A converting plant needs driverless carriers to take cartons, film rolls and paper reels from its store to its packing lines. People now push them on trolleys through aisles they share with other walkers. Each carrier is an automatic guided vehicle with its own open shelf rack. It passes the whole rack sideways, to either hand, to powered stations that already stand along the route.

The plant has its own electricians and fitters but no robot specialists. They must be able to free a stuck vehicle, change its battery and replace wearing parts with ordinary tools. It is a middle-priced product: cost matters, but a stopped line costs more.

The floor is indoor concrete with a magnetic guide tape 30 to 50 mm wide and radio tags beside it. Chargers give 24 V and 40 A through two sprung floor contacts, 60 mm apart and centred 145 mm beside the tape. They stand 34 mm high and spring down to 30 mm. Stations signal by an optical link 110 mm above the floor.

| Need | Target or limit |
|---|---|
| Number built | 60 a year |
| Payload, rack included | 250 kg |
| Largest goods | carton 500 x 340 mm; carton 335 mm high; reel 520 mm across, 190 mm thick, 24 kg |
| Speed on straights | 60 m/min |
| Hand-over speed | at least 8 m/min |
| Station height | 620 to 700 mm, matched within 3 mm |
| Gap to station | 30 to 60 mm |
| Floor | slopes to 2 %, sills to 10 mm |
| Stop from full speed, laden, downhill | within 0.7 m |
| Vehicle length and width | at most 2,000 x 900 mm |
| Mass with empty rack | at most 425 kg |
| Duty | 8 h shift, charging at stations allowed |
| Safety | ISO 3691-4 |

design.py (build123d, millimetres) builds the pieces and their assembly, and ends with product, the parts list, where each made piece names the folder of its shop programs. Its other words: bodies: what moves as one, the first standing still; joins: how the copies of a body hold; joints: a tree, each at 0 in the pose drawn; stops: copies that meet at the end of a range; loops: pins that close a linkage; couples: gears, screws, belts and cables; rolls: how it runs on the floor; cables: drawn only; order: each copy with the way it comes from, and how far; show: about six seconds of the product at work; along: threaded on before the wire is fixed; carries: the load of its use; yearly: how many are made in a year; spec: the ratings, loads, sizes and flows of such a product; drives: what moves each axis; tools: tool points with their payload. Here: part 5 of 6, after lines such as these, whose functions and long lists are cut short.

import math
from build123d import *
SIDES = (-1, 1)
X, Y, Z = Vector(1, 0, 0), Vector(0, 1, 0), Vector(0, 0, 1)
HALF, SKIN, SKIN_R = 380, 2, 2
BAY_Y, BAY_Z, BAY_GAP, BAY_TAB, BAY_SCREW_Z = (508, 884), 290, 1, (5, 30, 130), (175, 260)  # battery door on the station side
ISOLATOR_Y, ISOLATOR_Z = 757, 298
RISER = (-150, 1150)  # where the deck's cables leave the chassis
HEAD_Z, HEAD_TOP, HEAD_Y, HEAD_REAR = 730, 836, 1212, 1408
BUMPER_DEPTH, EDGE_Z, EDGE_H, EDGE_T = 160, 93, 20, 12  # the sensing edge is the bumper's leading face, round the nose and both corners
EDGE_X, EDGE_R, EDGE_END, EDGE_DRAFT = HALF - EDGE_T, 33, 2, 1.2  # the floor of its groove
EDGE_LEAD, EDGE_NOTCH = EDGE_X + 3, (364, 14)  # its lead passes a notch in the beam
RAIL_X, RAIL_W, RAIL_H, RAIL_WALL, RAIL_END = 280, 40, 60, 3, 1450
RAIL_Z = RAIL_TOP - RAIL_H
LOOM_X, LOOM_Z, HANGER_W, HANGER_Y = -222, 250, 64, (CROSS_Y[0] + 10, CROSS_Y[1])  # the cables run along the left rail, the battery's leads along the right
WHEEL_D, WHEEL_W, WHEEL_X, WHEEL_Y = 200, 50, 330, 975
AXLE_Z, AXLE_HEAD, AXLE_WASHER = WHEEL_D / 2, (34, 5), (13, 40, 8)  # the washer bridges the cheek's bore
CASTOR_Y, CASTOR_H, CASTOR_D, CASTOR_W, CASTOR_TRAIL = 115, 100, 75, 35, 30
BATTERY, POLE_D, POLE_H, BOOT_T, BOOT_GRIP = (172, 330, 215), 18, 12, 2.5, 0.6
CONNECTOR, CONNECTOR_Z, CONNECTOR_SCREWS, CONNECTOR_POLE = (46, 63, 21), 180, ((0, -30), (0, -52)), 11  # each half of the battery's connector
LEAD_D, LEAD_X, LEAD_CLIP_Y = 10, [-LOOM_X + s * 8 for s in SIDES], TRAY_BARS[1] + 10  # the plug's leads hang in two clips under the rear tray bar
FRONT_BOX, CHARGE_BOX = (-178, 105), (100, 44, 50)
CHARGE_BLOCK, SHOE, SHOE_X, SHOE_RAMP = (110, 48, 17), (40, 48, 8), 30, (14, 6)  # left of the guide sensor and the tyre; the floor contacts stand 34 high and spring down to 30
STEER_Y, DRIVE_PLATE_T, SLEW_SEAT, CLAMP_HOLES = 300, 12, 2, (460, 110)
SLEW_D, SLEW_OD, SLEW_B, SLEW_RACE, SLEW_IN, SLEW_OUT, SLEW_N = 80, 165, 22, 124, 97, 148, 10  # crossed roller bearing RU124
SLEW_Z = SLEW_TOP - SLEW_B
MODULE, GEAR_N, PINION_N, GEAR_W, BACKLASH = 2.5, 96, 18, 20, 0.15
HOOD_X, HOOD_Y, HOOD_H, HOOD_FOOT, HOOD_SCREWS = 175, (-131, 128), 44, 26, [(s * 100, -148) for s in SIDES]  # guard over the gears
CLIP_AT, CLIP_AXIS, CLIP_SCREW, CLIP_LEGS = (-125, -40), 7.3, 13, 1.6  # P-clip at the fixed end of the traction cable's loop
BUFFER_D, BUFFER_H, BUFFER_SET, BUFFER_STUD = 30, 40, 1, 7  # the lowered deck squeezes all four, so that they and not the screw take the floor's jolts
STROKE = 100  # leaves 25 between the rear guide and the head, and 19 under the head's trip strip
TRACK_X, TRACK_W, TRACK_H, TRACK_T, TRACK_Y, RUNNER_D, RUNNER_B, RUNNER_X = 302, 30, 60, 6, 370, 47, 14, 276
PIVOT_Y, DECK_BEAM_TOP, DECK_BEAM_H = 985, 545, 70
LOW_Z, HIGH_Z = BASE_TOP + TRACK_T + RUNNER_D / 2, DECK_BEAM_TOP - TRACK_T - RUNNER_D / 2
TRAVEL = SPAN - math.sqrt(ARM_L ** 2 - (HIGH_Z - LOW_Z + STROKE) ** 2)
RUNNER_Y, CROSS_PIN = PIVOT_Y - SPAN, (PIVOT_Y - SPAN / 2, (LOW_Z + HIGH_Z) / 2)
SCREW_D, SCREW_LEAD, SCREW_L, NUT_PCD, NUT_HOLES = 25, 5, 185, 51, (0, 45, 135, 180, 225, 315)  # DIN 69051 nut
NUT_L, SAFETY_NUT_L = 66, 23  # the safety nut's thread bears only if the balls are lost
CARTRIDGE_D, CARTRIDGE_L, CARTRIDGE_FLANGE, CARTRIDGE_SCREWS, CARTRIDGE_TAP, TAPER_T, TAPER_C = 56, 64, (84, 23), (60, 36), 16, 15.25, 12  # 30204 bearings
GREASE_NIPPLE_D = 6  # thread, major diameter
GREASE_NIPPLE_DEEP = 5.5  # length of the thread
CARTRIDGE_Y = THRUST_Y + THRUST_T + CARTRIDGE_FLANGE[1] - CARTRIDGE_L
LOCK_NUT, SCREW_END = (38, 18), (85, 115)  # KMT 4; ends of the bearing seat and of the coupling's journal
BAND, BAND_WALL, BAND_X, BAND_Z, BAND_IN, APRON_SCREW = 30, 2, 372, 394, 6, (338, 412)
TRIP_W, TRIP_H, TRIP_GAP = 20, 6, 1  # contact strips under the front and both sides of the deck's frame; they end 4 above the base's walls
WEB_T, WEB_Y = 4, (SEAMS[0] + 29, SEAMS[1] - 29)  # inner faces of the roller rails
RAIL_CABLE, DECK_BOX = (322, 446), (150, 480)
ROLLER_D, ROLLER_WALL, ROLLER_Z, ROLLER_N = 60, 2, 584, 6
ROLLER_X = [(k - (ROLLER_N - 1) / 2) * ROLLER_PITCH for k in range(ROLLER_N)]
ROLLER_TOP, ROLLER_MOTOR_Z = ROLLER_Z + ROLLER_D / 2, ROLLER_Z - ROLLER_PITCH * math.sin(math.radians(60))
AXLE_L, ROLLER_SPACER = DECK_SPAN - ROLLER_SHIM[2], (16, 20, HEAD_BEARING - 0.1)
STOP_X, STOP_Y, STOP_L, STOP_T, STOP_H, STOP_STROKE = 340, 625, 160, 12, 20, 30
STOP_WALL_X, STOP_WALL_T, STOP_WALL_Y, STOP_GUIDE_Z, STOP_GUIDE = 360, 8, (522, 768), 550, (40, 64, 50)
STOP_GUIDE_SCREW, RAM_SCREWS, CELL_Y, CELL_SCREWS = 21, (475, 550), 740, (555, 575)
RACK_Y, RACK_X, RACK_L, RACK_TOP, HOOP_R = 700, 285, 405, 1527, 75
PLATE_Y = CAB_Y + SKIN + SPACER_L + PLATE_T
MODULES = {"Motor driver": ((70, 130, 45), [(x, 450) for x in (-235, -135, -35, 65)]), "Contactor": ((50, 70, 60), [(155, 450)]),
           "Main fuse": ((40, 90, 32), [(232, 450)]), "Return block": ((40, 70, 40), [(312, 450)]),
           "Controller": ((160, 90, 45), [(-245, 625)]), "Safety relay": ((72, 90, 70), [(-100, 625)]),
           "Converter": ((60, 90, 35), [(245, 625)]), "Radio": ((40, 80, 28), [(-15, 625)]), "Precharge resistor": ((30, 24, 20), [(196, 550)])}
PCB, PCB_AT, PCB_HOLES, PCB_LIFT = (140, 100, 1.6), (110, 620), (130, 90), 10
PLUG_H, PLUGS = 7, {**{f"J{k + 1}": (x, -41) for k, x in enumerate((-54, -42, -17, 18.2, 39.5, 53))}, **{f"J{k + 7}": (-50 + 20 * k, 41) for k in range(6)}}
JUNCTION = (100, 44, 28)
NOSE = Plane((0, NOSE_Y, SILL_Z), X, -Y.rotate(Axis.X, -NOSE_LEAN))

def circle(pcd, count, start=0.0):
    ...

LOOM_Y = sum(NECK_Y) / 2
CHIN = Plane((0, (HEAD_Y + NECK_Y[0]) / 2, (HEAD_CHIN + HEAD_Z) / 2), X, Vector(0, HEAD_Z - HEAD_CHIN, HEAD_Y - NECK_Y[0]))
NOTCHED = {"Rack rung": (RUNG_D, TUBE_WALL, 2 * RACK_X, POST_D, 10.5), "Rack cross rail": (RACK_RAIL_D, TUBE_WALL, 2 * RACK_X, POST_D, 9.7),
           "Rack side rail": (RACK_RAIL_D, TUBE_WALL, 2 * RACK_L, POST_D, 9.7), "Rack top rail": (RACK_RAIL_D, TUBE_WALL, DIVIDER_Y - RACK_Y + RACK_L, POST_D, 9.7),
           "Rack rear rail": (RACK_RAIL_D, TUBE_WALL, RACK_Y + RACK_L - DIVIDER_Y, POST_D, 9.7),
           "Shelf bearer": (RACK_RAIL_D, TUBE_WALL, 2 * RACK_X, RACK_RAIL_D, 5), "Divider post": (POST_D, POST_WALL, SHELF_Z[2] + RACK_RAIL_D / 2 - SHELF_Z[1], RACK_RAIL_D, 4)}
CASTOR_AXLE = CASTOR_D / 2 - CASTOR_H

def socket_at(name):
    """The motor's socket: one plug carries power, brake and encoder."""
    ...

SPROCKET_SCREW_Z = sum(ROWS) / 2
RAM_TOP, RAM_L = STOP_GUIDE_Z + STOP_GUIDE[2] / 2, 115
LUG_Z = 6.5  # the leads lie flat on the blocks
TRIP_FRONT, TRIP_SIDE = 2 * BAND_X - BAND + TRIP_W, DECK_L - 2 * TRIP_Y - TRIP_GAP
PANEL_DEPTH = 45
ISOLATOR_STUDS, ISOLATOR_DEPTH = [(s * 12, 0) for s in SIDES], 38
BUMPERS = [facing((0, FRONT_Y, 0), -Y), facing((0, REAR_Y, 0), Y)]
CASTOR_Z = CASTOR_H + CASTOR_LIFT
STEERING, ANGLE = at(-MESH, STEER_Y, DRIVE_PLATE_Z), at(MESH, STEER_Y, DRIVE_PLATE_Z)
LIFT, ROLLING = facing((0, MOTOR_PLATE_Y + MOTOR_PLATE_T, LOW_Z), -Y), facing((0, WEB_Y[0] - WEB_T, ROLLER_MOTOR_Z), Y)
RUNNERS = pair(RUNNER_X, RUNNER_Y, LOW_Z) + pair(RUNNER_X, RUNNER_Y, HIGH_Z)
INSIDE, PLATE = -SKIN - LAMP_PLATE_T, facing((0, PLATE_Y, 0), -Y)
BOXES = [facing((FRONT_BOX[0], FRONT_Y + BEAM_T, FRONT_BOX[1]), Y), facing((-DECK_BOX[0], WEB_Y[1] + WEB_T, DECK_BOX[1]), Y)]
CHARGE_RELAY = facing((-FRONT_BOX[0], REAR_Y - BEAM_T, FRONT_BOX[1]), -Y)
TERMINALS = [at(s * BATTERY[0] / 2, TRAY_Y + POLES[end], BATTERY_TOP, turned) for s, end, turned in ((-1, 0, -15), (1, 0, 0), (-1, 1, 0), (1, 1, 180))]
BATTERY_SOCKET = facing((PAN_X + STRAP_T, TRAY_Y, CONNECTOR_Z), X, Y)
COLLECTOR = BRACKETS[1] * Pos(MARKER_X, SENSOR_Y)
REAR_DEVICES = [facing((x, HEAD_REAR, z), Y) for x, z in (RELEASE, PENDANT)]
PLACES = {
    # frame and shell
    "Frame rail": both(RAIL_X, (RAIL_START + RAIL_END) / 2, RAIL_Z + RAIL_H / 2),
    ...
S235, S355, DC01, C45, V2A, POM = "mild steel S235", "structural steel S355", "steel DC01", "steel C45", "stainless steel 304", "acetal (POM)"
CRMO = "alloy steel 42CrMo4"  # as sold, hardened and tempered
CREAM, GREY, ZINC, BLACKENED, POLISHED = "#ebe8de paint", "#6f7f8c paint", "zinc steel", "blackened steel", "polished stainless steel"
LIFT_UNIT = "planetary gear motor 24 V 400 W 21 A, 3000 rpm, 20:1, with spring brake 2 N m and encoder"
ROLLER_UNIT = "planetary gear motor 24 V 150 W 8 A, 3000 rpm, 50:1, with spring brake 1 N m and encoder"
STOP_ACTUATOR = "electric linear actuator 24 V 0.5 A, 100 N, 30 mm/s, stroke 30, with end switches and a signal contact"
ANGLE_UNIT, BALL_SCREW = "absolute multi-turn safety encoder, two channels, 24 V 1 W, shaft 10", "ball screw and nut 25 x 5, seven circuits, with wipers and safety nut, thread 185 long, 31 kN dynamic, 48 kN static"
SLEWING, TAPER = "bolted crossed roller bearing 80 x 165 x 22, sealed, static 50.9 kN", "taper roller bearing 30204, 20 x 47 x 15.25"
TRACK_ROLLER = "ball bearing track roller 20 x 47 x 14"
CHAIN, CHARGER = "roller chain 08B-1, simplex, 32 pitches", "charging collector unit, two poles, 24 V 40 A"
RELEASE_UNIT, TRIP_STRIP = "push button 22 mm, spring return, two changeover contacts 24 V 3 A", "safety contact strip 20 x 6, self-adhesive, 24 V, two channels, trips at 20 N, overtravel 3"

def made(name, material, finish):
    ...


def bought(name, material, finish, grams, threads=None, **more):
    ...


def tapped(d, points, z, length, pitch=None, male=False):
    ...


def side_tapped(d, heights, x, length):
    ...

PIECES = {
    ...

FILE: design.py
    "Safety relay": bought("programmable safety relay 24 V 5 W, two channels, with speed, direction and angle monitor, muting, contactor feedback, manual and automatic reset", "PA6", "yellow plastic", 400),
    "Converter": bought("isolated DC converter 24 V to 24 V, 150 W", "aluminium", "aluminium", 380),
    "Radio": bought("radio modem 24 V 3 W", "aluminium", "blue paint", 180),
    "Precharge resistor": bought("aluminium-cased resistor 47 ohm 25 W", "aluminium", "aluminium", 30),
    "Module screw": {"bought": "ISO4762 M4x8"},
    "Board spacer": bought("hexagon standoff M3 x 10, male and female", "brass", "brass", 2, [*tapped(3, [(0, 0)], PCB_LIFT, -7), *tapped(3, [(0, 0)], 0, -6, male=True)]),
    "Interface board": made("Interface board", "FR4", "green"),
    "Board screw": {"bought": "ISO4762 M3x6"},
    "Lift base": made("Lift base", S235, CREAM),
    "Base washer": bought("large or penny washer ISO7093 M8, 24 x 2, zinc steel", "mild steel", "zinc steel", 6.2),
    "Base bolt": {"bought": "ISO4017 M8x20"},
    "Base front wall": made("Base front wall", S235, CREAM),
    "Base side wall": made("Base side wall", S235, CREAM),
    "Base gusset": made("Base gusset", S235, CREAM),
    "Eye lug": made("Eye lug", S235, CREAM),
    "Lug screw": {"bought": "ISO4762 M10x12", "finish": "zinc steel"},
    "Side tube": made("Side tube", S235, CREAM),
    "Lower track": made("Lower track", S355, CREAM),
    "Base bar": made("Base bar", S235, CREAM),
    "Thrust rib": made("Thrust rib", S235, CREAM),
    "Thrust plate": made("Thrust plate", S235, CREAM),
    "Motor plate": made("Motor plate", S235, CREAM),
    "Base lug": made("Base lug", S235, CREAM),
    "Deck lug": made("Deck lug", S235, CREAM),
    "Deck buffer": bought("rubber buffer 30 x 40 on a 1 mm plate, 90 Shore A, stud M8", "rubber", "black rubber", 45, tapped(8, [(0, 0)], 0, -BUFFER_STUD, male=True)),
    "Scissor arm": made("Scissor arm", S355, GREY),
    "Arm boss": made("Arm boss", S355, GREY),
    "Outer tie": made("Outer tie", S235, GREY),
    "Inner tie": made("Inner tie", S235, GREY),
    "Arm bush": bought("flanged composite bush 20 x 23 x 11.5, flange 30", "bronze", "bronze", 12),
    "Pivot pin": made("Pivot pin", C45, BLACKENED),
    "Deck pin": made("Deck pin", C45, BLACKENED),
    "Pin cover": made("Pin cover", S235, ZINC),
    "Pin cover screw": {"bought": "ISO4762 M5x8"},
    "Centre pin": made("Centre pin", C45, BLACKENED),
    "Runner pin": made("Runner pin", C45, BLACKENED),
    "Carriage pin": made("Carriage pin", C45, BLACKENED),
    "Carriage screw": {"bought": "ISO4762 M6x45"},
    "Runner": bought(TRACK_ROLLER, "bearing steel", "steel", 90),
    "Runner inner ring": bought(TRACK_ROLLER, "bearing steel", "steel", 35),
    "Circlip": bought("shaft circlip DIN 471 20 x 1.2", "spring steel", "blackened steel", 1.3, flexible=True),
    "Crossbar": made("Crossbar", CRMO, BLACKENED),
    "Ball nut": bought(BALL_SCREW, "bearing steel", "grey steel", 580, tapped(SCREW_D, [(0, 0)], 0, NUT_L + SAFETY_NUT_L, SCREW_LEAD)),
    "Ball nut screw": {"bought": "ISO4762 M6x20"},
    "Ball screw": bought(BALL_SCREW, "bearing steel", "bright steel", 1000, [*tapped(SCREW_D, [(0, 0)], 0, SCREW_L, SCREW_LEAD, True), *tapped(20, [(0, 0)], -SCREW_END[0], 24, 1, True)]),
    "Screw key": bought("parallel key DIN6885 A 5 x 5 x 20", "steel C45", "steel", 3.7),
    "Bearing cartridge": made("Bearing cartridge", C45, BLACKENED),
    "Cartridge screw": {"bought": "ISO4762 M6x25"},
    "Thrust cup": bought(TAPER, "bearing steel", "steel", 48),
    "Thrust cone": bought(TAPER, "bearing steel", "steel", 78),
    "Seal collar": made("Seal collar", C45, "ground steel"),
    "Shaft seal": bought("rotary shaft seal 30 x 50 x 7, type AS, nbr", "rubber", "black rubber", 18),
    "Grease nipple": bought("grease nipple M6, DIN 71412 B, 45 degrees", "zinc steel", "zinc steel", 6.1, tapped(GREASE_NIPPLE_D, [(0, 0)], -GREASE_NIPPLE_DEEP, GREASE_NIPPLE_DEEP, male=True)),
    "Lock nut": bought("shaft lock nut KMT 4 with locking pins, M20 x 1, 38 x 18, 110 kN", "steel", "steel", 100, tapped(20, [(0, 0)], 0, LOCK_NUT[1], 1)),
    "Coupling": bought("clamp jaw coupling 55 x 78, bores 17 and 20 with keyways, 60 N m", "aluminium", "aluminium", 400),
    "Lift gearbox": bought(LIFT_UNIT, "steel", "steel", 2200),
    "Lift motor": bought(LIFT_UNIT, "aluminium", "black paint", 1400),
    "Lift brake": bought(LIFT_UNIT, "steel", "zinc steel", 800),
    "Lift encoder": bought(LIFT_UNIT, "pa6", "red plastic", 90),
    "Lift shaft": bought(LIFT_UNIT, "steel C45", "steel", 170),
    "Lift motor screw": {"bought": "ISO4762 M6x16"},
    "Limit switch": bought("inductive proximity switch 24 V, 5 mm", "PBT", "orange plastic", 30),
    "Limit switch screw": {"bought": "ISO4762 M4x8"},
    "Deck side tube": made("Deck side tube", S235, CREAM),
    "Deck end tube": made("Deck end tube", S235, CREAM),
    "Front trip strip": bought(f"{TRIP_STRIP}, {TRIP_FRONT:g} long", "rubber", "light grey rubber", 100),
    "Side trip strip": bought(f"{TRIP_STRIP}, {TRIP_SIDE:g} long", "rubber", "light grey rubber", 170),
    "Roller rail": made("Roller rail", S235, CREAM),
    "Left beam": made("Left beam", S355, CREAM),
    "Right beam": made("Right beam", S355, CREAM),
    "Deck bar": made("Deck bar", S235, CREAM),
    "Deck leg": made("Deck leg", S235, CREAM),
    "Load sensor": bought("diffuse photocell with background suppression, set to 80 mm, 24 V 1 W", "PBT", "black plastic", 30),
    "Load sensor screw": {"bought": "ISO4762 M4x8"},
    "Runner keeper": made("Runner keeper", S235, ZINC),
    "Keeper screw": {"bought": "ISO4762 M6x20"},
    "Rail nut": {"bought": "CLINCH M6"},
    "Cable bush": bought("snap bushing, hole 25, bore 21, panel 4", "PA6", "black plastic", 2),
    "Roller head": bought("weld-in twin sprocket head for a 60 mm roller, 08B-1, 14 teeth, seat 6202 with circlip groove", "mild steel S235", "zinc steel", 680),
    "Roller tube": made("Roller tube", S235, "#77787a zinc steel"),
    "Roller cap": made("Roller cap", S235, "#77787a zinc steel"),
    "Roller axle": made("Roller axle", "free-cutting steel 11SMnPb30", ZINC),
    "Roller spacer": made("Roller spacer", S235, ZINC),
    "Roller circlip": bought("bore circlip DIN 472 35 x 1.5, groove 37 x 1.6", "spring steel", "blackened steel", 3.3, flexible=True),
    "Roller shim": bought("laminated shim washer 8.4 x 24, 3 thick, peeled to suit", "stainless steel", "steel", 6),
    "Roller inner ring": {"bought": "BEARING 6202"},
    "Roller outer ring": {"bought": "BEARING 6202"},
    "Roller screw": {"bought": "ISO4762 M8x20"},
    "Roller gearbox": bought(ROLLER_UNIT, "steel", "steel", 2200),
    "Roller motor": bought(ROLLER_UNIT, "aluminium", "black paint", 950),
    "Roller brake": bought(ROLLER_UNIT, "steel", "zinc steel", 400),
    "Roller encoder": bought(ROLLER_UNIT, "pa6", "red plastic", 90),
    "Roller shaft": bought(ROLLER_UNIT, "steel C45", "steel", 190),
    "Roller motor screw": {"bought": "ISO4762 M6x16"},
    "Drive sprocket": bought("twin sprocket 08B-1, 14 teeth, bore 20, keyway 6", "steel C45", "steel", 500, [dict(male=False, d=6, pitch=1, **{"from": [0, -10, SPROCKET_SCREW_Z], "to": [0, -21.5, SPROCKET_SCREW_Z]})]),
    "Sprocket set screw": {"bought": "ISO4026 M6x10"},
    "Roller chain": bought(CHAIN, "steel", "grey steel", 285),
    "Motor chain": bought(CHAIN, "steel", "grey steel", 285),
    "Chain guard": made("Chain guard", DC01, ZINC),
    "Guard screw": {"bought": "ISO4762 M4x6"},
    "Chain case end": made("Chain case end", S235, CREAM),
    "Chain case cheek": made("Chain case cheek", S235, CREAM),
    "Stop wall": made("Stop wall", S235, CREAM),
    "Stop rib": made("Stop rib", S235, CREAM),
    "Stop guide": made("Stop guide", POM, "white plastic"),
    "Stop guide screw": {"bought": "ISO4762 M5x20"},
    "Stop actuator": bought(STOP_ACTUATOR, "aluminium", "aluminium", 260, side_tapped(4, [z - RAM_TOP for z in RAM_SCREWS], STOP_GUIDE[0] / 2, -10)),
    "Stop rod": bought(STOP_ACTUATOR, "stainless steel", "steel", 45, tapped(5, [(0, 0)], ROLLER_TOP - RAM_TOP, -14)),
    "Photocell": bought("diffuse photocell 24 V 1 W", "PBT", "black plastic", 30, side_tapped(4, [z - CELL_SCREWS[0] for z in CELL_SCREWS], 0, 10)),
    "Actuator screw": {"bought": "ISO4762 M4x16"},
    "Stop stem": made("Stop stem", C45, ZINC),
    "Load stop": made("Load stop", S235, CREAM),
    "Stop gusset": made("Stop gusset", S235, CREAM),
    "Stop screw": {"bought": "ISO7380 M5x30", "finish": "stainless steel"},
    "Deck front cover": made("Deck front cover", DC01, CREAM),
    "Deck rear cover": made("Deck rear cover", DC01, CREAM),
    "Deck skirt": made("Deck skirt", DC01, CREAM),
    "Skirt screw": {"bought": "ISO7380 M4x8", "finish": "stainless steel"},
    "Apron": made("Apron", DC01, CREAM),
    "Apron screw": {"bought": "ISO7380 M4x12", "finish": "stainless steel"},
    "Apron nut": bought("blind rivet nut M4, reduced head, sheet 0.5-3, steel", "zinc steel", "zinc steel", 1.1, tapped(4, [(0, 0)], -5.5, -4.5)),
    "Front guide": made("Front guide", POM, "#ece6d4 plastic"),
    "Rear guide": made("Rear guide", POM, "#ece6d4 plastic"),
    "Guide washer": {"bought": "ISO7089 M6"},
    "Guide screw": {"bought": "ISO4762 M6x25"},
    "Rack board": made("Rack board", "plywood", "beech"),
    "Rack foot": made("Rack foot", V2A, POLISHED),
    "Foot screw": {"bought": "ISO10642 M5x25"},
    "Rack hoop": made("Rack hoop", V2A, POLISHED),
    "Rack rung": made("Rack rung", V2A, POLISHED),
    "Rack cross rail": made("Rack cross rail", V2A, POLISHED),
    "Rack side rail": made("Rack side rail", V2A, POLISHED),
    "Rack top rail": made("Rack top rail", V2A, POLISHED),
    "Rack rear rail": made("Rack rear rail", V2A, POLISHED),
    "Shelf bearer": made("Shelf bearer", V2A, POLISHED),
    "Divider post": made("Divider post", V2A, POLISHED),
    "Bottom shelf": made("Bottom shelf", V2A, POLISHED),
    "Middle shelf": made("Middle shelf", V2A, POLISHED),
    "Top shelf": made("Top shelf", V2A, POLISHED),
    "Divider": made("Divider", V2A, POLISHED),
    "Bar cup": made("Bar cup", V2A, POLISHED),
    "Rack bar": made("Rack bar", V2A, POLISHED),
    "Tall carton": bought("filled carton 480 x 340 x 335", "card", "#c3a27c paint", 16000, prop=True),
    "Flat carton": bought("filled carton 500 x 340 x 175", "card", "#c3a27c paint", 9000, prop=True),
    "Small carton": bought("filled carton 400 x 330 x 180", "card", "#c3a27c paint", 7000, prop=True),
    "Paper roll": bought("paper roll 280 x 240", "card", "#dedce6 paint", 9000, prop=True),
    "Film roll": bought("film roll 270 x 128", "PP", "#d5d2cc plastic", 6000, prop=True),
    "Paper reel": bought("foil paper reel 520 x 190", "card", "#dccdb0 paint", 24000, prop=True),
}
HANDS = ("left", "right")


def copies(*names):
    """A piece's name stands for all its copies, a name and numbers for those copies."""
    rows = [(n, *range(1, len(PLACES[n]) + 1)) if isinstance(n, str) else n for n in names]
    return [f"{name}-{k}" for name, *numbers in rows for k in numbers]


def where(name, test):
    """The copies of a piece whose places pass a test."""
    return (name, *[k for k, place in enumerate(PLACES[name], 1) if test(place.position)])


def in_door(p):
    return p.X > 0 and BAY_Y[0] < p.Y < BAY_Y[1]


LEFT_NUTS, RIGHT_NUTS = where("Panel nut", lambda p: p.X < 0), where("Panel nut", lambda p: p.X > 0 and not in_door(p))


def nth(k, count, *names):
    """Of pieces whose copies go round count places, those at place k."""
    return [c for name in names for c in copies(name)[k::count]]


# ---------------------------------------------------------------- what moves

BODIES = {
    "chassis": [],
    "steering fork": copies("Slewing inner ring", "Steering gear", "Gear screw", "Fork hub", "Fork plate", "Fork gusset", "Cable gland",
                            "Traction gearbox", "Traction motor", "Traction brake", "Traction encoder", "Traction screw"),
    "drive wheel": copies("Traction output", "Drive hub", "Drive tyre", "Hub screw"),
    "steering pinion": copies("Steering shaft", "Steering pinion", ("Pinion set screw", 1)),
    "sensor pinion": copies("Angle sensor shaft", "Sensor pinion", ("Pinion set screw", 2)),
    **{f"{hand} {body}": nth(k, 2, *names) for k, hand in enumerate(HANDS) for body, names in (
        ("wheel", ("Wheel centre", "Wheel tyre", "Wheel outer ring")), ("castor", ("Castor fork",)), ("castor wheel", ("Castor wheel",)),
        ("stop", ("Stop rod", "Stop stem", "Load stop", "Stop gusset", "Stop screw")))},
    "lift screw": copies("Ball screw", "Screw key", "Thrust cone", "Seal collar", "Lock nut", "Coupling", "Lift shaft"),
    "carriage": copies("Crossbar", "Ball nut", "Ball nut screw", "Carriage pin", "Carriage screw", ("Runner inner ring", 1, 2), ("Circlip", 5, 6)),
    "outer arms": copies(("Scissor arm", 1, 2), ("Arm boss", 1, 2), "Outer tie", ("Arm bush", 1, 2), "Centre pin", "Runner pin", ("Runner inner ring", 3, 4), ("Circlip", 3, 4, 7, 8)),
    "inner arms": copies(("Scissor arm", 3, 4), ("Arm boss", 3, 4), "Inner tie", ("Arm bush", *range(3, 11))),
    **{f"runner {k}": [f"Runner-{k}"] for k in range(1, 5)},
    "deck": copies("Deck side tube", "Deck end tube", "Roller rail", "Left beam", "Right beam", "Deck bar", "Deck lug", "Deck leg", "Front trip strip", "Side trip strip",
                   "Deck pin", "Pin cover", "Pin cover screw", "Load sensor", "Load sensor screw", "Roller shim",
                   "Runner keeper", "Keeper screw", "Rail nut", "Cable bush", "Roller axle", "Roller inner ring", "Roller spacer", "Roller screw", "Roller gearbox", "Roller motor",
                   "Roller brake", "Roller encoder", "Roller motor screw", "Stop wall", "Stop rib", "Stop guide", "Stop guide screw", "Stop actuator",
                   "Photocell", "Actuator screw", "Deck front cover", "Deck rear cover", "Deck skirt", "Skirt screw", "Apron nut", "Apron", "Apron screw", "Front guide", "Rear guide",
                   "Guide washer", "Guide screw", "Chain guard", "Guard screw", "Chain case end", "Chain case cheek", ("Junction box", 2), ("Junction screw", 3, 4),
                   "Roller chain", "Motor chain"),
    "roller drive": copies("Roller shaft", "Drive sprocket", "Sprocket set screw"),
    **{f"roller {k + 1}": nth(k, ROLLER_N, "Roller head", "Roller tube", "Roller cap", "Roller outer ring", "Roller circlip") for k in range(ROLLER_N)},
    "rack": copies("Rack board", "Rack foot", "Foot screw", "Rack hoop", *NOTCHED, "Bottom shelf", "Middle shelf", "Top shelf", "Divider", "Bar cup", "Rack bar",
                   "Tall carton", "Flat carton", "Small carton", "Paper roll", "Film roll", "Paper reel"),
}


def joint(name, kind, parent, body, point, axis, **more):
    return {"name": name, "type": kind, "on": parent, "moves": body, "at": list(point), "axis": list(axis), **more}


def hinge(body, parent, point, axis, **more):
    return joint(body, "hinge", parent, body, point, axis, **more)


STOPS_DOWN = {f"{hand} stop": -STOP_STROKE for hand in HANDS}
JOINTS = [
    joint("steering", "hinge", "chassis", "steering fork", (0, STEER_Y, SLEW_Z + SLEW_B / 2), Z, range=[-90, 90]),
    joint("traction", "hinge", "steering fork", "drive wheel", (0, STEER_Y, AXLE_Z), X),
    hinge("steering pinion", "chassis", STEERING.position, Z),
    hinge("sensor pinion", "chassis", ANGLE.position, Z),
    *[j for s, hand in zip(SIDES, HANDS) for j in (
        hinge(f"{hand} wheel", "chassis", (s * WHEEL_X, WHEEL_Y, AXLE_Z), X),
        hinge(f"{hand} castor", "chassis", (s * RAIL_X, CASTOR_Y, CASTOR_Z - 10), Z),
        hinge(f"{hand} castor wheel", f"{hand} castor", (s * RAIL_X, CASTOR_Y + CASTOR_TRAIL, CASTOR_Z + CASTOR_AXLE), X))],
    joint("lift", "slide", "chassis", "deck", (0, CROSS_PIN[0], HIGH_Z), Z, range=[0, STROKE]),
    joint("carriage", "slide", "chassis", "carriage", (0, RUNNER_Y, LOW_Z), Y, range=[0, round(TRAVEL, 2)]),
    hinge("lift screw", "chassis", (0, CARTRIDGE_Y + CARTRIDGE_L / 2, LOW_Z), Y),
    hinge("outer arms", "chassis", (0, PIVOT_Y, LOW_Z), X),
    hinge("inner arms", "deck", (0, PIVOT_Y, HIGH_Z), X),
    *[hinge(f"runner {k + 1}", "carriage" if k < 2 else "outer arms", (place * Pos(0, 0, RUNNER_B / 2)).position, X) for k, place in enumerate(RUNNERS)],
    *[joint(f"{hand} stop", "slide", "deck", f"{hand} stop", (s * STOP_X, STOP_Y, STOP_GUIDE_Z), Z, range=[-STOP_STROKE, 0]) for s, hand in zip(SIDES, HANDS)],
    joint("rollers", "hinge", "deck", "roller drive", ROLLING.position, Y, after=STOPS_DOWN),
    *[hinge(f"roller {k + 1}", "deck", (x, sum(WEB_Y) / 2, ROLLER_Z), Y) for k, x in enumerate(ROLLER_X)],
    # The rack leaves to either side for a station's rollers; only the first deck width of its way is given
    joint("transfer", "slide", "deck", "rack", (0, RACK_Y, ROLLER_TOP), X, range=[-HALF * 2, HALF * 2], comes_out=True, lifts_off=True, after=STOPS_DOWN),
]
LOOPS = [{"between": ["carriage", "inner arms"], "at": [0, RUNNER_Y, LOW_Z], "axis": list(X)},
         {"between": ["outer arms", "inner arms"], "at": [0, *CROSS_PIN], "axis": list(X)},
         {"between": ["deck", "runner 3"], "type": "slot", "at": [-RUNNER_X - RUNNER_B / 2, RUNNER_Y, HIGH_Z], "axis": list(X), "along": list(Y)}]
COUPLES = [
    *[{"follows": body, "drive": "steering", "ratio": -GEAR_N / PINION_N, "between": [f"{body.capitalize()}-1", "Steering gear-1"]} for body in ("steering pinion", "sensor pinion")],
    {"follows": "lift screw", "drive": "carriage", "ratio": -360 / SCREW_LEAD, "between": ["Ball screw-1", "Ball nut-1"], "unit": True},
    *[{"follows": f"roller {k}", "drive": "rollers", "between": [f"Roller head-{k}", "Drive sprocket-1"], "belt": f"Motor chain-{k - 2}"} for k in (3, 4)],
    *[{"follows": f"roller {k}", "drive": f"roller {by}", "between": [f"Roller head-{k}", f"Roller head-{by}"], "belt": f"Roller chain-{n}"} for k, by, n in ((2, 3, 2), (1, 2, 1), (5, 4, 3), (6, 5, 4))],
    {"follows": "transfer", "drive": "roller 4", "between": ["Rack board-1", "Roller tube-4"], "friction": True},
]
STOPS = [{"joint": "lift", "at": STROKE, "between": ["Crossbar-1", "Thrust rib-1"]}, {"joint": "lift", "at": 0, "between": ["Deck leg-1", "Deck buffer-1"]}]
# The torque in a gear motor's name is its brake's. Traction: 1.53 N m x 20 x 0.92 = 28 N m. Rollers: 0.48 N m x 50 x 0.88 = 21 N m.
# Lift: 1.27 N m x 20 x 0.9 = 23 N m, which is 26 kN in the screw and 6 kN at the lowered deck.
# Routes slope by 2% at most: there the laden vehicle needs 240 N of the wheel's 280 to climb, and 380 N of its 560 at peak to start.
DRIVES = [
    {"joint": "steering", "by": ["Steering gearbox-1", "Steering shaft-1"], "rated": 54, "peak": 108, "speed": 60},
    {"joint": "traction", "by": ["Traction gearbox-1", "Traction output-1"], "rated": 28, "peak": 56, "speed": 573, "brake": True},  # 60 m/min straight ahead; 18 in curves and while it docks
    {"joint": "lift", "by": ["Lift gearbox-1", "Lift shaft-1"], "rated": 5000, "peak": 6000, "speed": 25, "brake": True},  # forces with the scissor at its flattest, as the driver limits them
    {"joint": "rollers", "by": ["Roller gearbox-1", "Roller shaft-1"], "rated": 21, "peak": 42, "speed": 290, "brake": True},  # 9.1 m/min
    *[{"joint": f"{hand} stop", "by": nth(k, 2, "Stop actuator", "Stop rod"), "rated": 100, "peak": 150, "speed": 30} for k, hand in enumerate(HANDS)],
]


# ---------------------------------------------------------------- joins

def each(kind, host, *names):
    """Joins the copies of each name to the host's copies, in turn."""
    hosts = copies(host)
    return [[c, hosts[k % len(hosts)], kind] for name in names for k, c in enumerate(copies(name))]


def span(kind, host, *names):
    """Joins the copies of each name to every one of the host's copies."""
    return [[c, h, kind] for c in copies(*names) for h in copies(host)]


JOINS = [
    # frame and shell: MIG, the shell's seams ground flush
    *span("weld", "Frame rail", "Cross member", "Front bar", "Tray bar", "Drive plate", "Chassis top"), *each("weld", ("Cross member", 1, 2, 2), "Cable hanger"),
    *each("weld", "Frame rail", "Frame post", "Frame tab", "Wheel bridge", ("Wheel cheek", 1, 2)),
    *each("weld", "Drive plate", "Steering stop", ("Cross member", 1, 4)), *each("weld", ("Cross member", 3), ("Eye lug", 3, 4)),
    *each("weld", "Wheel bridge", ("Wheel cheek", 3, 4)), *each("weld", "Frame post", "Castor plate"),
    *each("weld", ("Bumper beam", 1), ("Frame post", 1, 2)), *each("weld", ("Bumper beam", 2), ("Frame post", 3, 4)),
    *[j for k, panel in enumerate(("Left panel", "Right panel"), 1) for j in each("weld", panel, "Chassis top", "Front panel", "Cabinet wall", ("Wheel bridge", k), ("Frame tab", k))],
    *each("weld", "Chassis top", "Front panel", "Cabinet wall"), *span("weld", "Neck strip", "Cabinet wall", "Head tray"),
    *each("weld", "Head tray", "Head cheek"), *each("weld", "Head cheek", "Head tab"), *each("glue", "Head tray", "Head trip strip", "Short trip strip"),
    *each("weld", "Right panel", "Door tab"), *each("press", "Chassis top", "Wall foot nut"),
    *each("press", "Left panel", LEFT_NUTS), *each("press", "Right panel", RIGHT_NUTS), *each("press", "Battery door", where("Panel nut", in_door)),
    *each("glue", "Bumper", "Bumper carrier", "Sensing edge"), *each("glue", "Battery tray", "Tray liner"),
    *each("glue", "Battery pan", ("Battery pad", 1, 2, 3, 4)), *each("glue", "Battery strap", ("Battery pad", 5)),
    *each("press", "Gear guard", "Cable clip nut"), *each("press", ("Battery", 1, 1, 2), "Terminal boot"), *each("clamp", ("Battery", 2), "Pack fuse"), *each("snap", "Battery socket", "Battery plug"),
    # wheels and the steered drive unit
    *each("press", "Wheel centre", "Wheel outer ring"),
    *each("weld", "Fork hub", "Fork plate", "Fork gusset"), *each("weld", "Fork plate", "Fork gusset"), *each("press", "Drive hub", "Drive tyre"),
    # lift: MIG
    *each("weld", "Lift base", "Base front wall", "Base side wall", "Base gusset", ("Eye lug", 1, 2), "Side tube", "Lower track", "Base bar", "Thrust rib", "Base lug"),
    *each("weld", "Base front wall", "Base side wall", "Base gusset", ("Eye lug", 1, 2)), *each("weld", "Base bar", "Lower track", "Thrust rib", "Base lug"),
    *span("weld", "Thrust rib", "Thrust plate", "Motor plate"),
    *each("weld", "Outer tie", ("Scissor arm", 1, 2)), *each("weld", "Inner tie", ("Scissor arm", 3, 4)), *each("weld", "Scissor arm", "Arm boss"),
    *each("press", ("Scissor arm", 1, 2), ("Arm bush", 1, 2), "Centre pin", "Runner pin"), *each("press", ("Scissor arm", 3, 4), ("Arm bush", *range(3, 9))),
    *each("press", ("Arm boss", 1, 2), "Centre pin"), *each("press", ("Arm boss", 3, 4), ("Arm bush", 9, 10)), *each("press", "Bearing cartridge", "Thrust cup", "Shaft seal"),
    *each("snap", "Pivot pin", ("Circlip", 1, 2)), *each("snap", "Centre pin", ("Circlip", 3, 4)), *each("snap", "Carriage pin", ("Circlip", 5, 6)), *each("snap", "Runner pin", ("Circlip", 7, 8)),
    *each("clamp", "Coupling", "Ball screw", "Lift shaft"),
    # deck: MIG
    *span("weld", "Deck side tube", "Deck end tube", "Roller rail"), *each("weld", "Deck side tube", "Stop wall", "Stop rib"), *each("weld", "Stop wall", "Stop rib"),
    *span("weld", "Roller rail", "Left beam", "Right beam"), *each("weld", "Deck bar", "Left beam", "Right beam", "Deck lug", ("Deck leg", 3, 4)),
    *each("weld", ("Roller rail", 1), ("Deck leg", 1, 2)), *each("weld", "Load stop", "Stop gusset"),
    *each("glue", ("Deck end tube", 1), "Front trip strip"), *each("glue", "Deck side tube", "Side trip strip"),
    *[j for k, beam in enumerate(("Left beam", "Right beam"), 1) for j in each("weld", beam, ("Stop rib", k, k + 2), ("Chain case cheek", k))],
    *each("weld", ("Roller rail", 1), "Chain case end"), *each("weld", "Chain case end", "Chain case cheek"), *each("crimp", ("Deck end tube", 1), "Apron nut"),
    *each("press", ("Roller rail", 1), ("Rail nut", 1, 2, 5, 6, 7, 8)), *each("press", ("Roller rail", 2), ("Rail nut", 3, 4)),
    *each("snap", ("Roller rail", 1), ("Cable bush", 1, 2)), *each("snap", ("Roller rail", 2), ("Cable bush", 3, 4)),
    *each("weld", "Roller tube", "Roller head", "Roller cap"), *each("snap", "Roller head", "Roller circlip"),
    *each("press", "Roller head", ("Roller outer ring", *range(1, 7))), *each("press", "Roller cap", ("Roller outer ring", *range(7, 13))),
    # rack: TIG
    *each("weld", ("Rack hoop", 1), ("Rack rung", 1, 2, 3), ("Rack cross rail", 1, 2, 5), "Rack top rail", ("Rack foot", 1, 3), ("Bar cup", *range(1, 9))),
    *each("weld", ("Rack hoop", 2), ("Rack rung", 4, 5, 6, 7), ("Rack cross rail", 3, 4), "Rack rear rail", ("Rack foot", 2, 4), ("Bar cup", *range(9, 17))),
    *span("weld", "Rack hoop", "Rack side rail"), *span("weld", "Divider post", ("Rack cross rail", 6), "Divider"), *each("weld", "Divider post", "Rack top rail", "Rack rear rail", ("Rack side rail", 3, 4)),
    *span("weld", ("Rack side rail", 1, 2), ("Shelf bearer", 1), "Bottom shelf"), *span("weld", ("Rack side rail", 3, 4), ("Shelf bearer", 2), "Middle shelf"),
    *span("weld", "Rack top rail", "Top shelf"), *span("weld", "Rack rear rail", "Top shelf"),
    *each("rests", ("Bar cup", *range(1, 9)), "Rack bar"), *each("rests", ("Bar cup", *range(9, 17)), "Rack bar"),
    *each("rests", "Bottom shelf", "Tall carton"), *each("rests", "Middle shelf", "Flat carton", "Paper roll", ("Film roll", 1)), *each("rests", "Top shelf", "Paper reel"),
    *each("rests", "Flat carton", "Small carton"), *each("rests", "Paper roll", ("Film roll", 2)),
]


# ---------------------------------------------------------------- order of assembly

def first(*names):
    return {"put": copies(*names)}


def put(way, travel, *names):
    return {"put": [c for n in names for c in ([n] if n[0] == "@" else copies(n))], "from": list(way), "travel": travel}


def moved(path, *names):
    return {"put": put(Z, 0, *names)["put"], "path": [list(move) for move in path]}


def axial(travel, *names, sense=1):
    """Each copy comes along its own z; those that point the same way share a step."""
    ways = {}
    for c in copies(*names):
        name, k = c.rsplit("-", 1)
        ways.setdefault(tuple(round(v, 4) + 0.0 for v in Plane(PLACES[name][int(k) - 1]).z_dir * sense), []).append(c)
    return [{"put": alike, "from": list(way), "travel": travel} for way, alike in ways.items()]


def sideways(travel, *names, sense=1):
    """Pairs come from their own sides, or from the middle."""
    return [{"put": nth(k, 2, *names), "from": list(s * sense * X), "travel": travel} for k, s in enumerate(SIDES)]


def group(name, *steps):
    return {"group": name, "steps": list(steps)}


def gearmotor(name, *parts):
    return [f"{name} {part}" for part in ("gearbox", "motor", "encoder", *parts)]


def rollers():
    for k in range(1, ROLLER_N + 1):
        yield group(f"roller {k}", first(("Roller tube", k)), put(-Y, 30, ("Roller head", k)), put(Y, 30, ("Roller cap", k)), put(Y, AXLE_L + 10, ("Roller axle", k)),
                    put(-Y, 30, ("Roller inner ring", k), ("Roller outer ring", k)), put(Y, 30, ("Roller inner ring", k + ROLLER_N), ("Roller outer ring", k + ROLLER_N)),
                    put(-Y, 15, ("Roller circlip", k)), put(-Y, 15, ("Roller spacer", k)))
        yield put(Z, 100, f"@roller {k}")


def shelf_frame(k):
    yield group(f"shelf frame {k}", first(("Rack side rail", 2 * k - 1)), put(X, 40, ("Shelf bearer", k)), put(X, 40, ("Rack side rail", 2 * k)))
    yield put(-Z, 450, f"@shelf frame {k}")
    yield put(-Z, 450, ("Rack cross rail", k, k + 2))


# Every screw is set with medium-strength thread locker.
ORDER = [
    # the frame and the shell are welded and coated
    first("Frame rail"), put(Z, 80, "Cross member", "Frame tab"), put(-Z, 40, "Frame post", "Tray bar", "Drive plate"), put(-Y, 30, "Front bar"),
    *sideways(30, "Wheel bridge"), put(-Z, 30, "Wheel cheek", "Steering stop", "Cable hanger", ("Eye lug", 3, 4)),
    put(Y, 30, "Castor plate"), *axial(30, "Bumper beam", sense=-1),
    group("top", first("Chassis top"), *axial(10, "Wall foot nut")), put(Z, 30, "@top"),
    group("left side", first("Left panel"), *axial(10, LEFT_NUTS)), put(-X, 80, "@left side"),
    group("right side", first("Right panel"), put(-X, 10, "Door tab"), *axial(10, RIGHT_NUTS)), put(X, 80, "@right side"),
    put(-Y, 100, "Front panel"), put(Z, 400, "Cabinet wall"), *axial(15, "Wall foot screw"), put(Z, 30, ("Neck strip", 1)), put(Z, 30, ("Neck strip", 2)), put(Z, 30, "Head tray"),
    *sideways(30, "Head cheek"), put(Z, 30, "Head tab"), put(Z, 140, ("Grommet", 1, 2, 3)), put(Y, 15, ("Grommet", 4, 5, 6)),
    # lamps, bumpers and floor sensors
    group("lamp plate", first("Lamp plate"), *axial(30, "Amber lamp", "Obstacle sensor", "Corner sensor"), *axial(15, "Lamp screw")),
    moved([NOSE.z_dir * -3, NOSE.y_dir * -300], "@lamp plate"), *axial(15, "Face screw"), moved([NOSE.z_dir * -1, NOSE.y_dir * -200], "Horn"), *axial(20, "Horn screw"),
    *[step for k, way in ((1, -Y), (2, Y)) for step in (
        group(f"bumper {k}", first(("Bumper carrier", k)), put(way, 40, ("Bumper", k)), put(way, 170, ("Sensing edge", k))), put(way, 100, f"@bumper {k}"))],
    *axial(25, "Bumper screw"),
    group("floor sensors", first(("Sensor bracket", 1)), put(-Z, 20, "Guide sensor", "Marker sensor"), put(Z, 15, ("Floor sensor screw", 1, 2, 3, 4))), put(-Z, 80, "@floor sensors"),
    group("charging contacts", first(("Sensor bracket", 2)), put(-Z, 20, "Charging block", "Plus shoe", "Minus shoe"), put(Z, 15, ("Floor sensor screw", 5, 6))), put(-Z, 80, "@charging contacts"),
    *axial(70, "Bracket screw"), put(-Z, 120, ("Junction box", 1)), *axial(15, ("Junction screw", 1, 2)),
    put(-Z, 120, "Charge relay"), *axial(15, "Charge relay screw"),
    # wheels and the steered drive unit
    *[step for k in (1, 2) for step in (
        group(f"wheel {k}", first(("Wheel centre", k), ("Wheel tyre", k)), put(X, 70, ("Wheel sleeve", k)),
              *[step for n in (k, k + 2) for step in axial(25, ("Wheel inner ring", n), ("Wheel outer ring", n))], *axial(10, ("Wheel spacer", k, k + 2))), put(-Z, 200, f"@wheel {k}"),
        put(-Z, 100, ("Castor head", k), ("Castor fork", k), ("Castor wheel", k)))],
    *axial(90, "Wheel axle"), *axial(10, "Axle washer"), *axial(40, "Axle bolt"), *axial(30, "Castor screw"),
    put(-Z, 300, "Slewing outer ring", "Slewing inner ring"), *axial(35, "Slewing screw"), put(Z, 100, "Steering gear"),
    put(-Z, 330, *gearmotor("Steering", "shaft")), *axial(25, "Steering screw"), put(-Z, 330, "Angle sensor", "Angle sensor shaft"), *axial(25, "Angle sensor screw"),
    put(Z, 70, "Steering pinion", "Sensor pinion"), *axial(15, "Pinion set screw"),
    group("drive wheel", first("Drive hub"), put(X, 60, "Drive tyre")),
    group("drive unit", first("Fork hub"), put(-Z, 20, "Fork plate"), put(X, 50, "Fork gusset"), *axial(50, "Cable gland"), put(X, 90, *gearmotor("Traction", "brake", "output")),
          *axial(25, "Traction screw"), put(-X, 80, "@drive wheel"), *axial(30, "Hub screw")),
    put(-Z, 280, "@drive unit"), *axial(70, "Gear screw"),
    group("gear guard", first("Gear guard"), *axial(10, "Cable clip nut"), put(-Z, 15, "Guard grommet"), put(Z, 20, ("Cable clip", 1)), *axial(20, ("Cable clip screw", 1))),
    put(Z, 100, "@gear guard"), *axial(15, "Gear guard screw"),
    # cabinet
    group("electronics", first("Electronics plate"), put(-Y, 20, "Plate spacer"), *axial(15, "Plate screw"), put(Y, 20, *MODULES, "Board spacer"), *axial(15, "Module screw"),
          put(Y, 20, "Interface board"), *axial(12, "Board screw")),
    moved([Y * 10, Z * -1, Y * 240], "@electronics"), *axial(15, "Wall screw"),
    moved([X * 17, Z * -60, X * 45, Z * -260], "Isolator"),  # its leads are bolted on at the bench
    *axial(20, "Isolator nut"), *axial(55, "Height sensor"), put(Y, 55, "Release button", "Release button cap"), put(Y, 55, "Pendant socket"), *axial(48, ("Device nut", 9, 10, 11)),
    put(CHIN.z_dir, 10, "Head trip strip", "Short trip strip"),
    group("control panel", first("Control panel"), *[put(Z, 55, (a, k), (b, k)) for a, b in (
        ("Stop button", "Stop button head"), ("Push button", "Push button cap"), ("Key switch", "Switch key")) for k in range(1, len(PLACES[a]) + 1)],
          put(Z, 55, "Aerial", "Beacon"), *axial(55, ("Device nut", *range(1, 9)))),
    put(Z, 70, "@control panel"), *axial(15, "Panel screw"),
    # the lift is built on a bench
    group("outer arms", first("Outer tie"), *sideways(20, ("Scissor arm", 1, 2)), *axial(10, ("Arm boss", 1, 2)), *axial(20, ("Arm bush", 1, 2), "Runner pin")),
    group("inner arms", first("Inner tie"), *sideways(20, ("Scissor arm", 3, 4)), *axial(10, ("Arm boss", 3, 4)), *axial(20, ("Arm bush", *range(3, 11)))),
    group("scissor", {"put": ["@outer arms"]}, put(Y, 650, "@inner arms"), *axial(80, "Centre pin", sense=-1), *axial(10, ("Circlip", 3, 4)),
          put(-Y, 80, "Crossbar"), *axial(130, "Carriage pin"), *axial(55, "Carriage screw"),
          *[put(s * X, 30, ("Runner", k, k + 2), ("Runner inner ring", k, k + 2)) for k, s in enumerate(SIDES, 1)], *axial(10, ("Circlip", 5, 6, 7, 8))),
    group("thrust bearing", first("Bearing cartridge"), put(-Y, 35, ("Thrust cup", 1), ("Thrust cone", 1)), put(Y, 35, ("Thrust cup", 2), ("Thrust cone", 2)),
          put(-Y, 15, ("Shaft seal", 1)), put(Y, 15, ("Shaft seal", 2)), *axial(15, "Seal collar", "Grease nipple")),
    group("thrust frame", first(("Thrust rib", 1)), put(X, 20, "Thrust plate", "Motor plate"), put(X, 20, ("Thrust rib", 2))),

    group("lift", first("Lift base"), put(Z, 20, "Base front wall", "Base bar"), put(Z, 70, "Base lug", "Base side wall", "Base gusset", ("Eye lug", 1, 2), "Lower track"),
          put(Z, 50, "Side tube"), put(Z, 100, "@thrust frame"), put(Z, 30, ("Limit switch", 2), "Deck buffer"), *axial(15, ("Limit switch screw", 3, 4)),
          moved([Y * 45, Z * 100], "@thrust bearing"), *axial(200, "Cartridge screw"),
          moved([Y * -120, Z * 200], "@scissor"), *axial(85, "Pivot pin", sense=-1), *axial(8, ("Circlip", 1, 2)), put(Z, 30, ("Limit switch", 1)), *axial(15, ("Limit switch screw", 1, 2)),
          moved([Y * -260, Z * 100], "Ball screw", "Ball nut"), *axial(130, "Ball nut screw"), moved([Y * 55, Z * 70], "Lock nut"), put(Z, 40, "Screw key"),
          group("lift motor", first(*gearmotor("Lift", "brake", "shaft")), put(-Y, 40, "Coupling")), moved([Y * 95, Z * -100], "@lift motor"), *axial(280, "Lift motor screw")),
    moved([Z * 120, Y * -300, Z * 400], "@lift"), put(Z, 10, "Base washer"), *axial(25, "Base bolt"), *axial(20, "Lug screw"),
    # the deck
    group("front rail", first(("Roller rail", 1)), *axial(10, ("Rail nut", 1, 2, 5, 6, 7, 8))), group("rear rail", first(("Roller rail", 2)), *axial(10, ("Rail nut", 3, 4))),
    group("deck", first("Deck side tube"), put(Z, 40, "Deck end tube"), put(Z, 20, "@front rail"), put(Z, 20, "@rear rail"), put(Z, 20, "Stop wall"),
          put(Z, 200, "Left beam", "Right beam"), put(-Z, 160, "Deck bar"), put(-Z, 160, "Deck lug", "Deck leg"),
          put(Z, 200, "Stop rib", "Chain case end"), put(Z, 80, "Chain case cheek"), *axial(15, "Cable bush", "Apron nut"),
          moved([Y * -110, Z * 200], *gearmotor("Roller", "brake", "shaft")), *axial(25, "Roller motor screw"), put(Y, 60, "Drive sprocket"), *axial(20, "Sprocket set screw"),
          put(Y, 20, ("Junction box", 2)), *axial(15, ("Junction screw", 3, 4)), put(Z, 30, "Load sensor"), *axial(15, "Load sensor screw"),
          put(Z, 100, "Stop guide", "Photocell"), *[put(Z, 170, ("Stop actuator", k), ("Stop rod", k)) for k in (1, 2)], *axial(25, "Stop guide screw", "Actuator screw"),
          put(Z, 130, "Stop stem"),
          *[step for k, s in enumerate(SIDES, 1) for step in (group(f"load stop {k}", first(("Load stop", k)), put(s * X, 10, ("Stop gusset", k))), put(Z, 30, f"@load stop {k}"))], *axial(40, "Stop screw"),
          *rollers(), put(Z, 60, "Roller shim"), *axial(28, "Roller screw"), *[{"put": [c], "in_place": "opened"} for c in copies("Motor chain", "Roller chain")],
          put(-Z, 230, "Chain guard"), *axial(70, "Guard screw"), put(Y, 120, "Deck rear cover"), put(-Z, 10, "Front trip strip", "Side trip strip")),
    moved([Z * 110, Y * -80, Z * 400], "@deck"),
    *axial(100, "Deck pin", sense=-1), *axial(20, "Pin cover"), *axial(15, "Pin cover screw"),
    *[moved([Z * -17, s * X * 120], ("Runner keeper", k)) for k, s in enumerate(SIDES, 1)], *axial(28, "Keeper screw"),
    *sideways(40, "Deck skirt"), put(-Y, 200, "Deck front cover"), *axial(15, "Skirt screw"),
    put(-Y, 20, "Apron"), *axial(15, "Apron screw"), put(Z, 30, "Front guide", "Rear guide"), put(Z, 15, "Guide washer"), *axial(35, "Guide screw"),
    # battery and covers
    group("tray", first("Battery tray"), put(Z, 20, "Tray liner")), put(-Z, 300, "@tray"), *axial(25, "Tray screw"), put(-Z, 20, ("Cable clip", 2, 3)), *axial(20, ("Cable clip screw", 2, 3)),
    *[step for k, (s, strip) in enumerate(zip(SIDES, ("Left strip", "Right front strip")), 1) for step in (
        group(f"strip {k}", first(strip), put(-s * X, 40, ("Docking link", k)), put(Z, 15, ("Link screw", 2 * k - 1, 2 * k))), moved([s * X * 1.5, Z * -2.5, s * X * 60], f"@strip {k}"))],
    put(X, 60, "Right rear strip"), *axial(15, where("Strip screw", lambda p: not in_door(p))), *axial(30, "Rear cover"), *axial(15, "Cover screw"),
    group("strap", first("Battery strap"), put(-Z, 20, ("Battery pad", 5))),
    group("battery pack", first("Battery pan"), put(Z, 70, ("Battery pad", 1, 2, 3, 4)), put(Z, 70, ("Battery", 1)), put(Z, 70, ("Battery", 2)), put(Z, 20, "Terminal boot", "Pack fuse"), put(Z, 230, "@strap"),
          *axial(15, "Strap screw"), put(X, 10, "Battery socket"), *axial(35, "Socket screw")),
    put(X, 600, "@battery pack"), moved([Z * 100, X * 150], "Thumb screw"), moved([Y * 25, X * 250], "Battery plug"),
    group("door", first("Battery door"), *axial(10, where("Panel nut", in_door)), put(-Z, 20, "Door strip"), *axial(15, where("Strip screw", in_door))),
    put(X, 60, "@door"), *axial(15, "Door screw"),
    # the rack is welded from the top down
    group("rack", first("Rack hoop"), put(-Z, 820, "Top shelf"), put(-Z, 820, ("Rack rung", 7), ("Rack cross rail", 5)), put(-Z, 820, "Rack top rail"), put(Y, 40, "Divider post"),
          put(-Z, 820, "Rack rear rail"), put(-Z, 820, ("Rack cross rail", 6)), put(-Z, 820, ("Rack rung", 3, 6), "Divider"), put(-Z, 820, ("Rack rung", 2, 5)),
          put(-Z, 450, "Middle shelf"), *shelf_frame(2), put(-Z, 250, ("Rack rung", 1, 4)), put(-Z, 60, "Bottom shelf"), *shelf_frame(1),
          *sideways(30, "Bar cup"), put(-Z, 30, "Rack foot"), put(-Z, 20, "Rack board"), *axial(30, "Foot screw")),
    moved([Z * 40, X * 800], "@rack"),
    put(-X, 700, "Tall carton", "Flat carton"), put(-X, 700, "Small carton", ("Film roll", 1)), put(X, 500, "Paper roll"), put(X, 500, ("Film roll", 2)), put(Z, 200, "Paper reel"),
    *[moved([Z * 30, s * X * 200], ("Rack bar", *range(k, 9, 2))) for k, s in enumerate(SIDES, 1)],
]


# ---------------------------------------------------------------- wiring

RED, BLACK, ORANGE, SIGNAL = "red rubber", "black rubber", "orange rubber", "grey rubber"


def lead(d, finish, *corners):
    """A cable through corners (x, y, z) with bends of 3.3 diameters, or (x, y, z, radius); a body's name holds for the corners after it."""
    body, points, radii = "chassis", [], []
    for c in corners:
        if isinstance(c, str):
            body = c
        else:
            x, y, z, *radius = c
            points.append((body, Vector(x, y, z)))
            radii.append(max([3.3 * d, *radius]))
    ways = [(q - p).normalized() for (_, p), (_, q) in zip(points, points[1:])]
    through = [(*points[0], ways[0])]
    for (body, p), radius, a, b in zip(points[1:], radii[1:], ways, ways[1:]):
        reach = radius * math.tan(math.radians(a.get_angle(b)) / 2)
        through += [(body, p - a * reach, a), (body, p + b * reach, b)] if reach > 0.01 else [(body, p, a)]
    through.append((*points[-1], ways[-1]))
    return {"d": d, "finish": finish, "through": [[body, list(p), list(way)] for body, p, way in through]}


def port(name, edge, along, stub, k=0):
    """A socket in a module's upper (1) or lower (-1) strip, and a corner a stub's length from it."""
    (_, high, deep), places = MODULES[name]
    p = Vector(places[k][0] + along, PLATE_Y + deep - 11, places[k][1] + edge * (high / 2 + 5))
    return [p, p + Z * edge * stub]


def plug(name, stub):
    p = Vector(PCB_AT[0] - PLUGS[name][0], PLATE_Y + PCB_LIFT + PCB[2] + PLUG_H, PCB_AT[1] + PLUGS[name][1])
    return [p, p + Y * stub]


def socket(box, edge, along, stub):
    p = (BOXES[box] * Pos(along, edge * (JUNCTION[1] / 2 + 5), JUNCTION[2] - 11)).position
    return [p, p + Z * edge * stub]


def motor_socket(name, place, stub):
    p = (place * Pos(socket_at(name))).position
    return [p, p + Plane(place).y_dir * stub]


def charge_port(edge, along, stub):
    p = (CHARGE_RELAY * Pos(along, edge * (CHARGE_BOX[1] / 2 + 5), CHARGE_BOX[2] - 11)).position
    return [p, p + Z * edge * stub]


def pole(k, stub, start=POLE_D / 2):
    """From a pole's lug out through its boot, or from the end of its fuse."""
    return [(TERMINALS[k] * Pos(x, 0, LUG_Z)).position for x in (start, stub)]


def clipped(k):
    """A lead of the battery's plug through its clip, and on through the right hanger's grommet."""
    x, z = LEAD_X[k], RAIL_Z - CLIP_AXIS
    return [(x, LEAD_CLIP_Y - 70, z), (x, LEAD_CLIP_Y + 22, z), (x, HANGER_Y[1] - 18, LOOM_Z + 4), (x, 1200, LOOM_Z + 4)]


def shoe_lead(side, stub):
    p = (COLLECTOR * Pos(side * SHOE_X, CHARGE_BLOCK[1] / 2, -CHARGE_BLOCK[2] / 2)).position
    return [p, p - Y * stub]


def rear_device(k, u=0):
    """The back of the release button (0) or of the pendant's socket (1)."""
    return (REAR_DEVICES[k] * Pos(u, 0, -PANEL_DEPTH)).position


def connector(half, sign, stub):
    """The plus (1) or minus (-1) contact of the battery's socket (-1) or the vehicle's plug (1)."""
    p = (BATTERY_SOCKET * Pos(-sign * CONNECTOR_POLE, half * CONNECTOR[1], CONNECTOR[2] / 2)).position
    return [p, p + Y * half * stub]


def edge_lead(k, stub):
    p = (BUMPERS[k] * Pos(-SIDES[1 - k] * EDGE_LEAD, EDGE_Z, EDGE_END)).position
    return [p, p - Plane(BUMPERS[k]).z_dir * stub]


def link(d, finish, start, end, *between):
    return lead(d, finish, *start, *between, *end[::-1])


def from_driver(k, x, z):
    """Down from a driver and forward under the cross members, in the lane at x and z."""
    top, foot = port("Motor driver", -1, 0, 380 - z, k)
    return [top, foot, (foot.X, 1270, z), (x, 1190, z)]


def from_board(name, y, x, z):
    """Over the drivers' backs, down and forward."""
    start, bend = plug(name, 0)
    return [start, (bend.X, y, bend.Z), (bend.X, y, z), (bend.X, 1250, z), (x, 1100, z)]


def in_loom(turned, start, end):
    """Along the left rail through the hangers' grommets, at this angle round their bore."""
    u, v = circle(21, 1, turned)[0]
    return [(LOOM_X + u, y, LOOM_Z + v) for y in (start, end)]


def to_head(start, u, v, z, end):
    """Up through both grommets, at u and v in their bore, and on at the height z."""
    x, y = u, LOOM_Y + v
    return lead(4, SIGNAL, *start, (x, y, 697), (x, y, z), (end[0], end[1], z), end)


def to_rear(start, u, v, z, ahead, end):
    """The same way to a device in the head's rear wall."""
    x, y = u, LOOM_Y + v
    return lead(4, SIGNAL, *start, (x, y, Vector(start[-1]).Z), (x, y, z), (end.X, end.Y - ahead, z), (end.X, end.Y - ahead, end.Z), end)


def up_to_roof(name, stub):
    p, q = plug(name, stub)
    return [p, q, (q.X, q.Y, 697)]


def riser(u, v, reach):
    """Through the chassis top, then a slack bow that opens as the deck rises."""
    x, y = RISER[0] + u, RISER[1] + v
    return [(x, y, 250 + v), (x, y, 385), (x + 90, y + 35, 385), (x + reach, y + 35, 385), "deck", (x + reach, y + 35, 560), (x + 130, y + 35, 560)]


def to_front_box(d, start, along, stub, *between):
    return link(d, SIGNAL, start, socket(0, 1, along, stub), *between)


def behind_face(x, v, deep):
    p = NOSE.from_local_coords((x, v, INSIDE - deep))
    return [p, p - NOSE.z_dir * 22]


def along_deck(s, u, y):
    """From the deck's junction box through the rear rail."""
    start, bend = socket(1, -1, -s * (24 - u * 2), 14)
    x, z = s * (RAIL_CABLE[0] + u), RAIL_CABLE[1] - 5.5
    return ["deck", start, bend, (bend.X, 1184 + u, bend.Z), (x, 1184 + u, z), (x, WEB_Y[1] + 10, z), (x, y, z)]


ISOLATOR_LUGS = [[(ISOLATOR_DEPTH + 10 - HALF, ISOLATOR_Y + u, z) for z in (ISOLATOR_Z - 4, low)] for (u, _), low in zip(ISOLATOR_STUDS, (215, 235))]
DRIVER_X = [x for x, _ in MODULES["Motor driver"][1]]
HEAD_FOOT = HEAD_TOP - PANEL_DEPTH
LOOP_Z = RAIL_Z + HOOD_H + CLIP_AXIS
TRIP_X, TRIP_Z = BAND_X - (BAND + TRIP_W) / 2, BAND_Z - TRIP_H / 2
# The cables are tied to each other and at each grommet; ties, lugs and small plug housings are not drawn
# Rail B, 24 V: two 12 V 100 Ah blocks in series > 100 A fuse on the plus pole > battery connector > 80 A main fuse > isolator > contactor.
#   Charging, 40 A: isolator > 50 A fuse and charge relay > plus shoe; the minus shoe goes to the return block. The board closes the relay only while
#   the docking link sees a charger, and its mirror contact blocks travel, so the shoes are dead on the move and with the isolator off.
#   The vehicle follows its tape forward over the charger's floor contacts, which pass left of the guide sensor and the tyre.
# Rail P, 24 V, 56 A at rated load: contactor > four drivers of 25 A (50 A peak), on 6 mm2 wires; all return to the return block.
#   Drivers 1 to 4 serve steering (6 A), rollers (8 A), lift (21 A) and traction (21 A). One hybrid cable each carries motor, brake and encoder.
#   Precharge: 10 A fuse > 47 ohm > rail P. It passes 0.5 A at most, fills the drivers' 9 mF to 1 V of the battery in 1.4 s, and keeps them full through a stop;
#   the relay closes the contactor 3 s after switching on at the earliest.
# Rail L, 24 V, 6 A: isolator > 10 A fuse > converter > the drivers' logic, encoders and brakes (1.7 A), which stay alive through a stop, and
#   the interface board (3.7 A at peak) > controller, radio, safety relay and both junction boxes. The board makes its own 5 V.
#   Front box: lamps, horn, obstacle, corner, guide and marker sensors, docking links, lower lift limit.
#   Deck box: stop actuators (0.5 A each, 0.75 A at peak; each has a bridge of 3.6 A, limited to 0.85 A) with their signal contacts.
#   Start and halt buttons, key, beacon, height sensor, charge relay and upper lift limit plug into the board.
# Buses: CAN from the controller to the drivers; RS-485 from the controller to the board, and on to the guide sensor and the marker reader.
#   The steering angle sensor plugs into the safety relay, whose cable to the controller hands on the angle and its state, and brings the request to mute.
# Stop circuit: the safety relay has two cut-offs: the contactor's coil, and the drivers' safe torque off and brake outputs, whose cable also brings back
#   the traction and lift encoders' signals. The spring brakes close, and the relay's signal shuts the board's bridges for the load stops.
#   Latching stop, both cut-offs: stop buttons, sensing edges, trip strips, key, overspeed. Only the third push button, wired to the relay, resets it,
#   and only if the contactor's mirror contact shows it open. While a trip strip of the deck is pressed, the reset lets the lift rise, and nothing else;
#   while one under the head is pressed, it lets the lift sink, and nothing else.
#   Protective stop, torque off and brakes only: the obstacle sensor's near zone. The vehicle sounds its horn and goes on 2 s after the zone is clear.
#   The relay mutes that zone for docking and transfer on the controller's request, and only while it measures 0.3 m/s or less.
# Stopping: the brake gives 4 N m x 20 / 0.1 m = 800 N, and the tyres 100 N, on 690 kg laden: 1.3 m/s2 after 0.12 s.
#   From 1 m/s that is 0.50 m, inside the 0.88 m that the near zone of 1 m reaches past the bumper; the sensor's axis is set down by the nose's lean, so that it looks level.
#   From 0.3 m/s it is 0.07 m, inside the bumpers' 0.1 m of travel.
#   The relay trips over 1 m/s up to 10 degrees of steering, over 0.3 m/s up to 30, and over 0.15 m/s beyond, so that the nose's corner swings out at 0.26 m/s at most.
#   In a tight turn it runs on by 55 at most; the bumper has no travel to the side, so routes leave 500 free beside their curves.
# Freeing it: with the key at manual, a pendant drives, steers and reverses at 0.1 m/s; with an edge pressed, the relay allows only the way off that edge.
#   While the release button is held, it takes the traction brake's coil off its driver and feeds it from the converter: 100 to 200 N then push the vehicle.
# Interlocks: travel needs both load stops up and the deck down. The rollers back the rack off by 3 before a stop drops.
#   The lift runs only when docked, with the horn on, and creeps over the last 25 each way; the height sensor reads the rear guide and sets the deck to the station.
#   A hand in the open band or under the head meets a trip strip first: 25 mm/s x 0.12 s = 3, which the strip's overtravel takes.
CABLES = [
    # battery and main circuit; the plug's leads have a bow of slack ahead of their clips, and the pulled plug is laid behind the tray's rear wall
    lead(9, BLACK, pole(2, 0)[0], pole(3, 0)[0]),
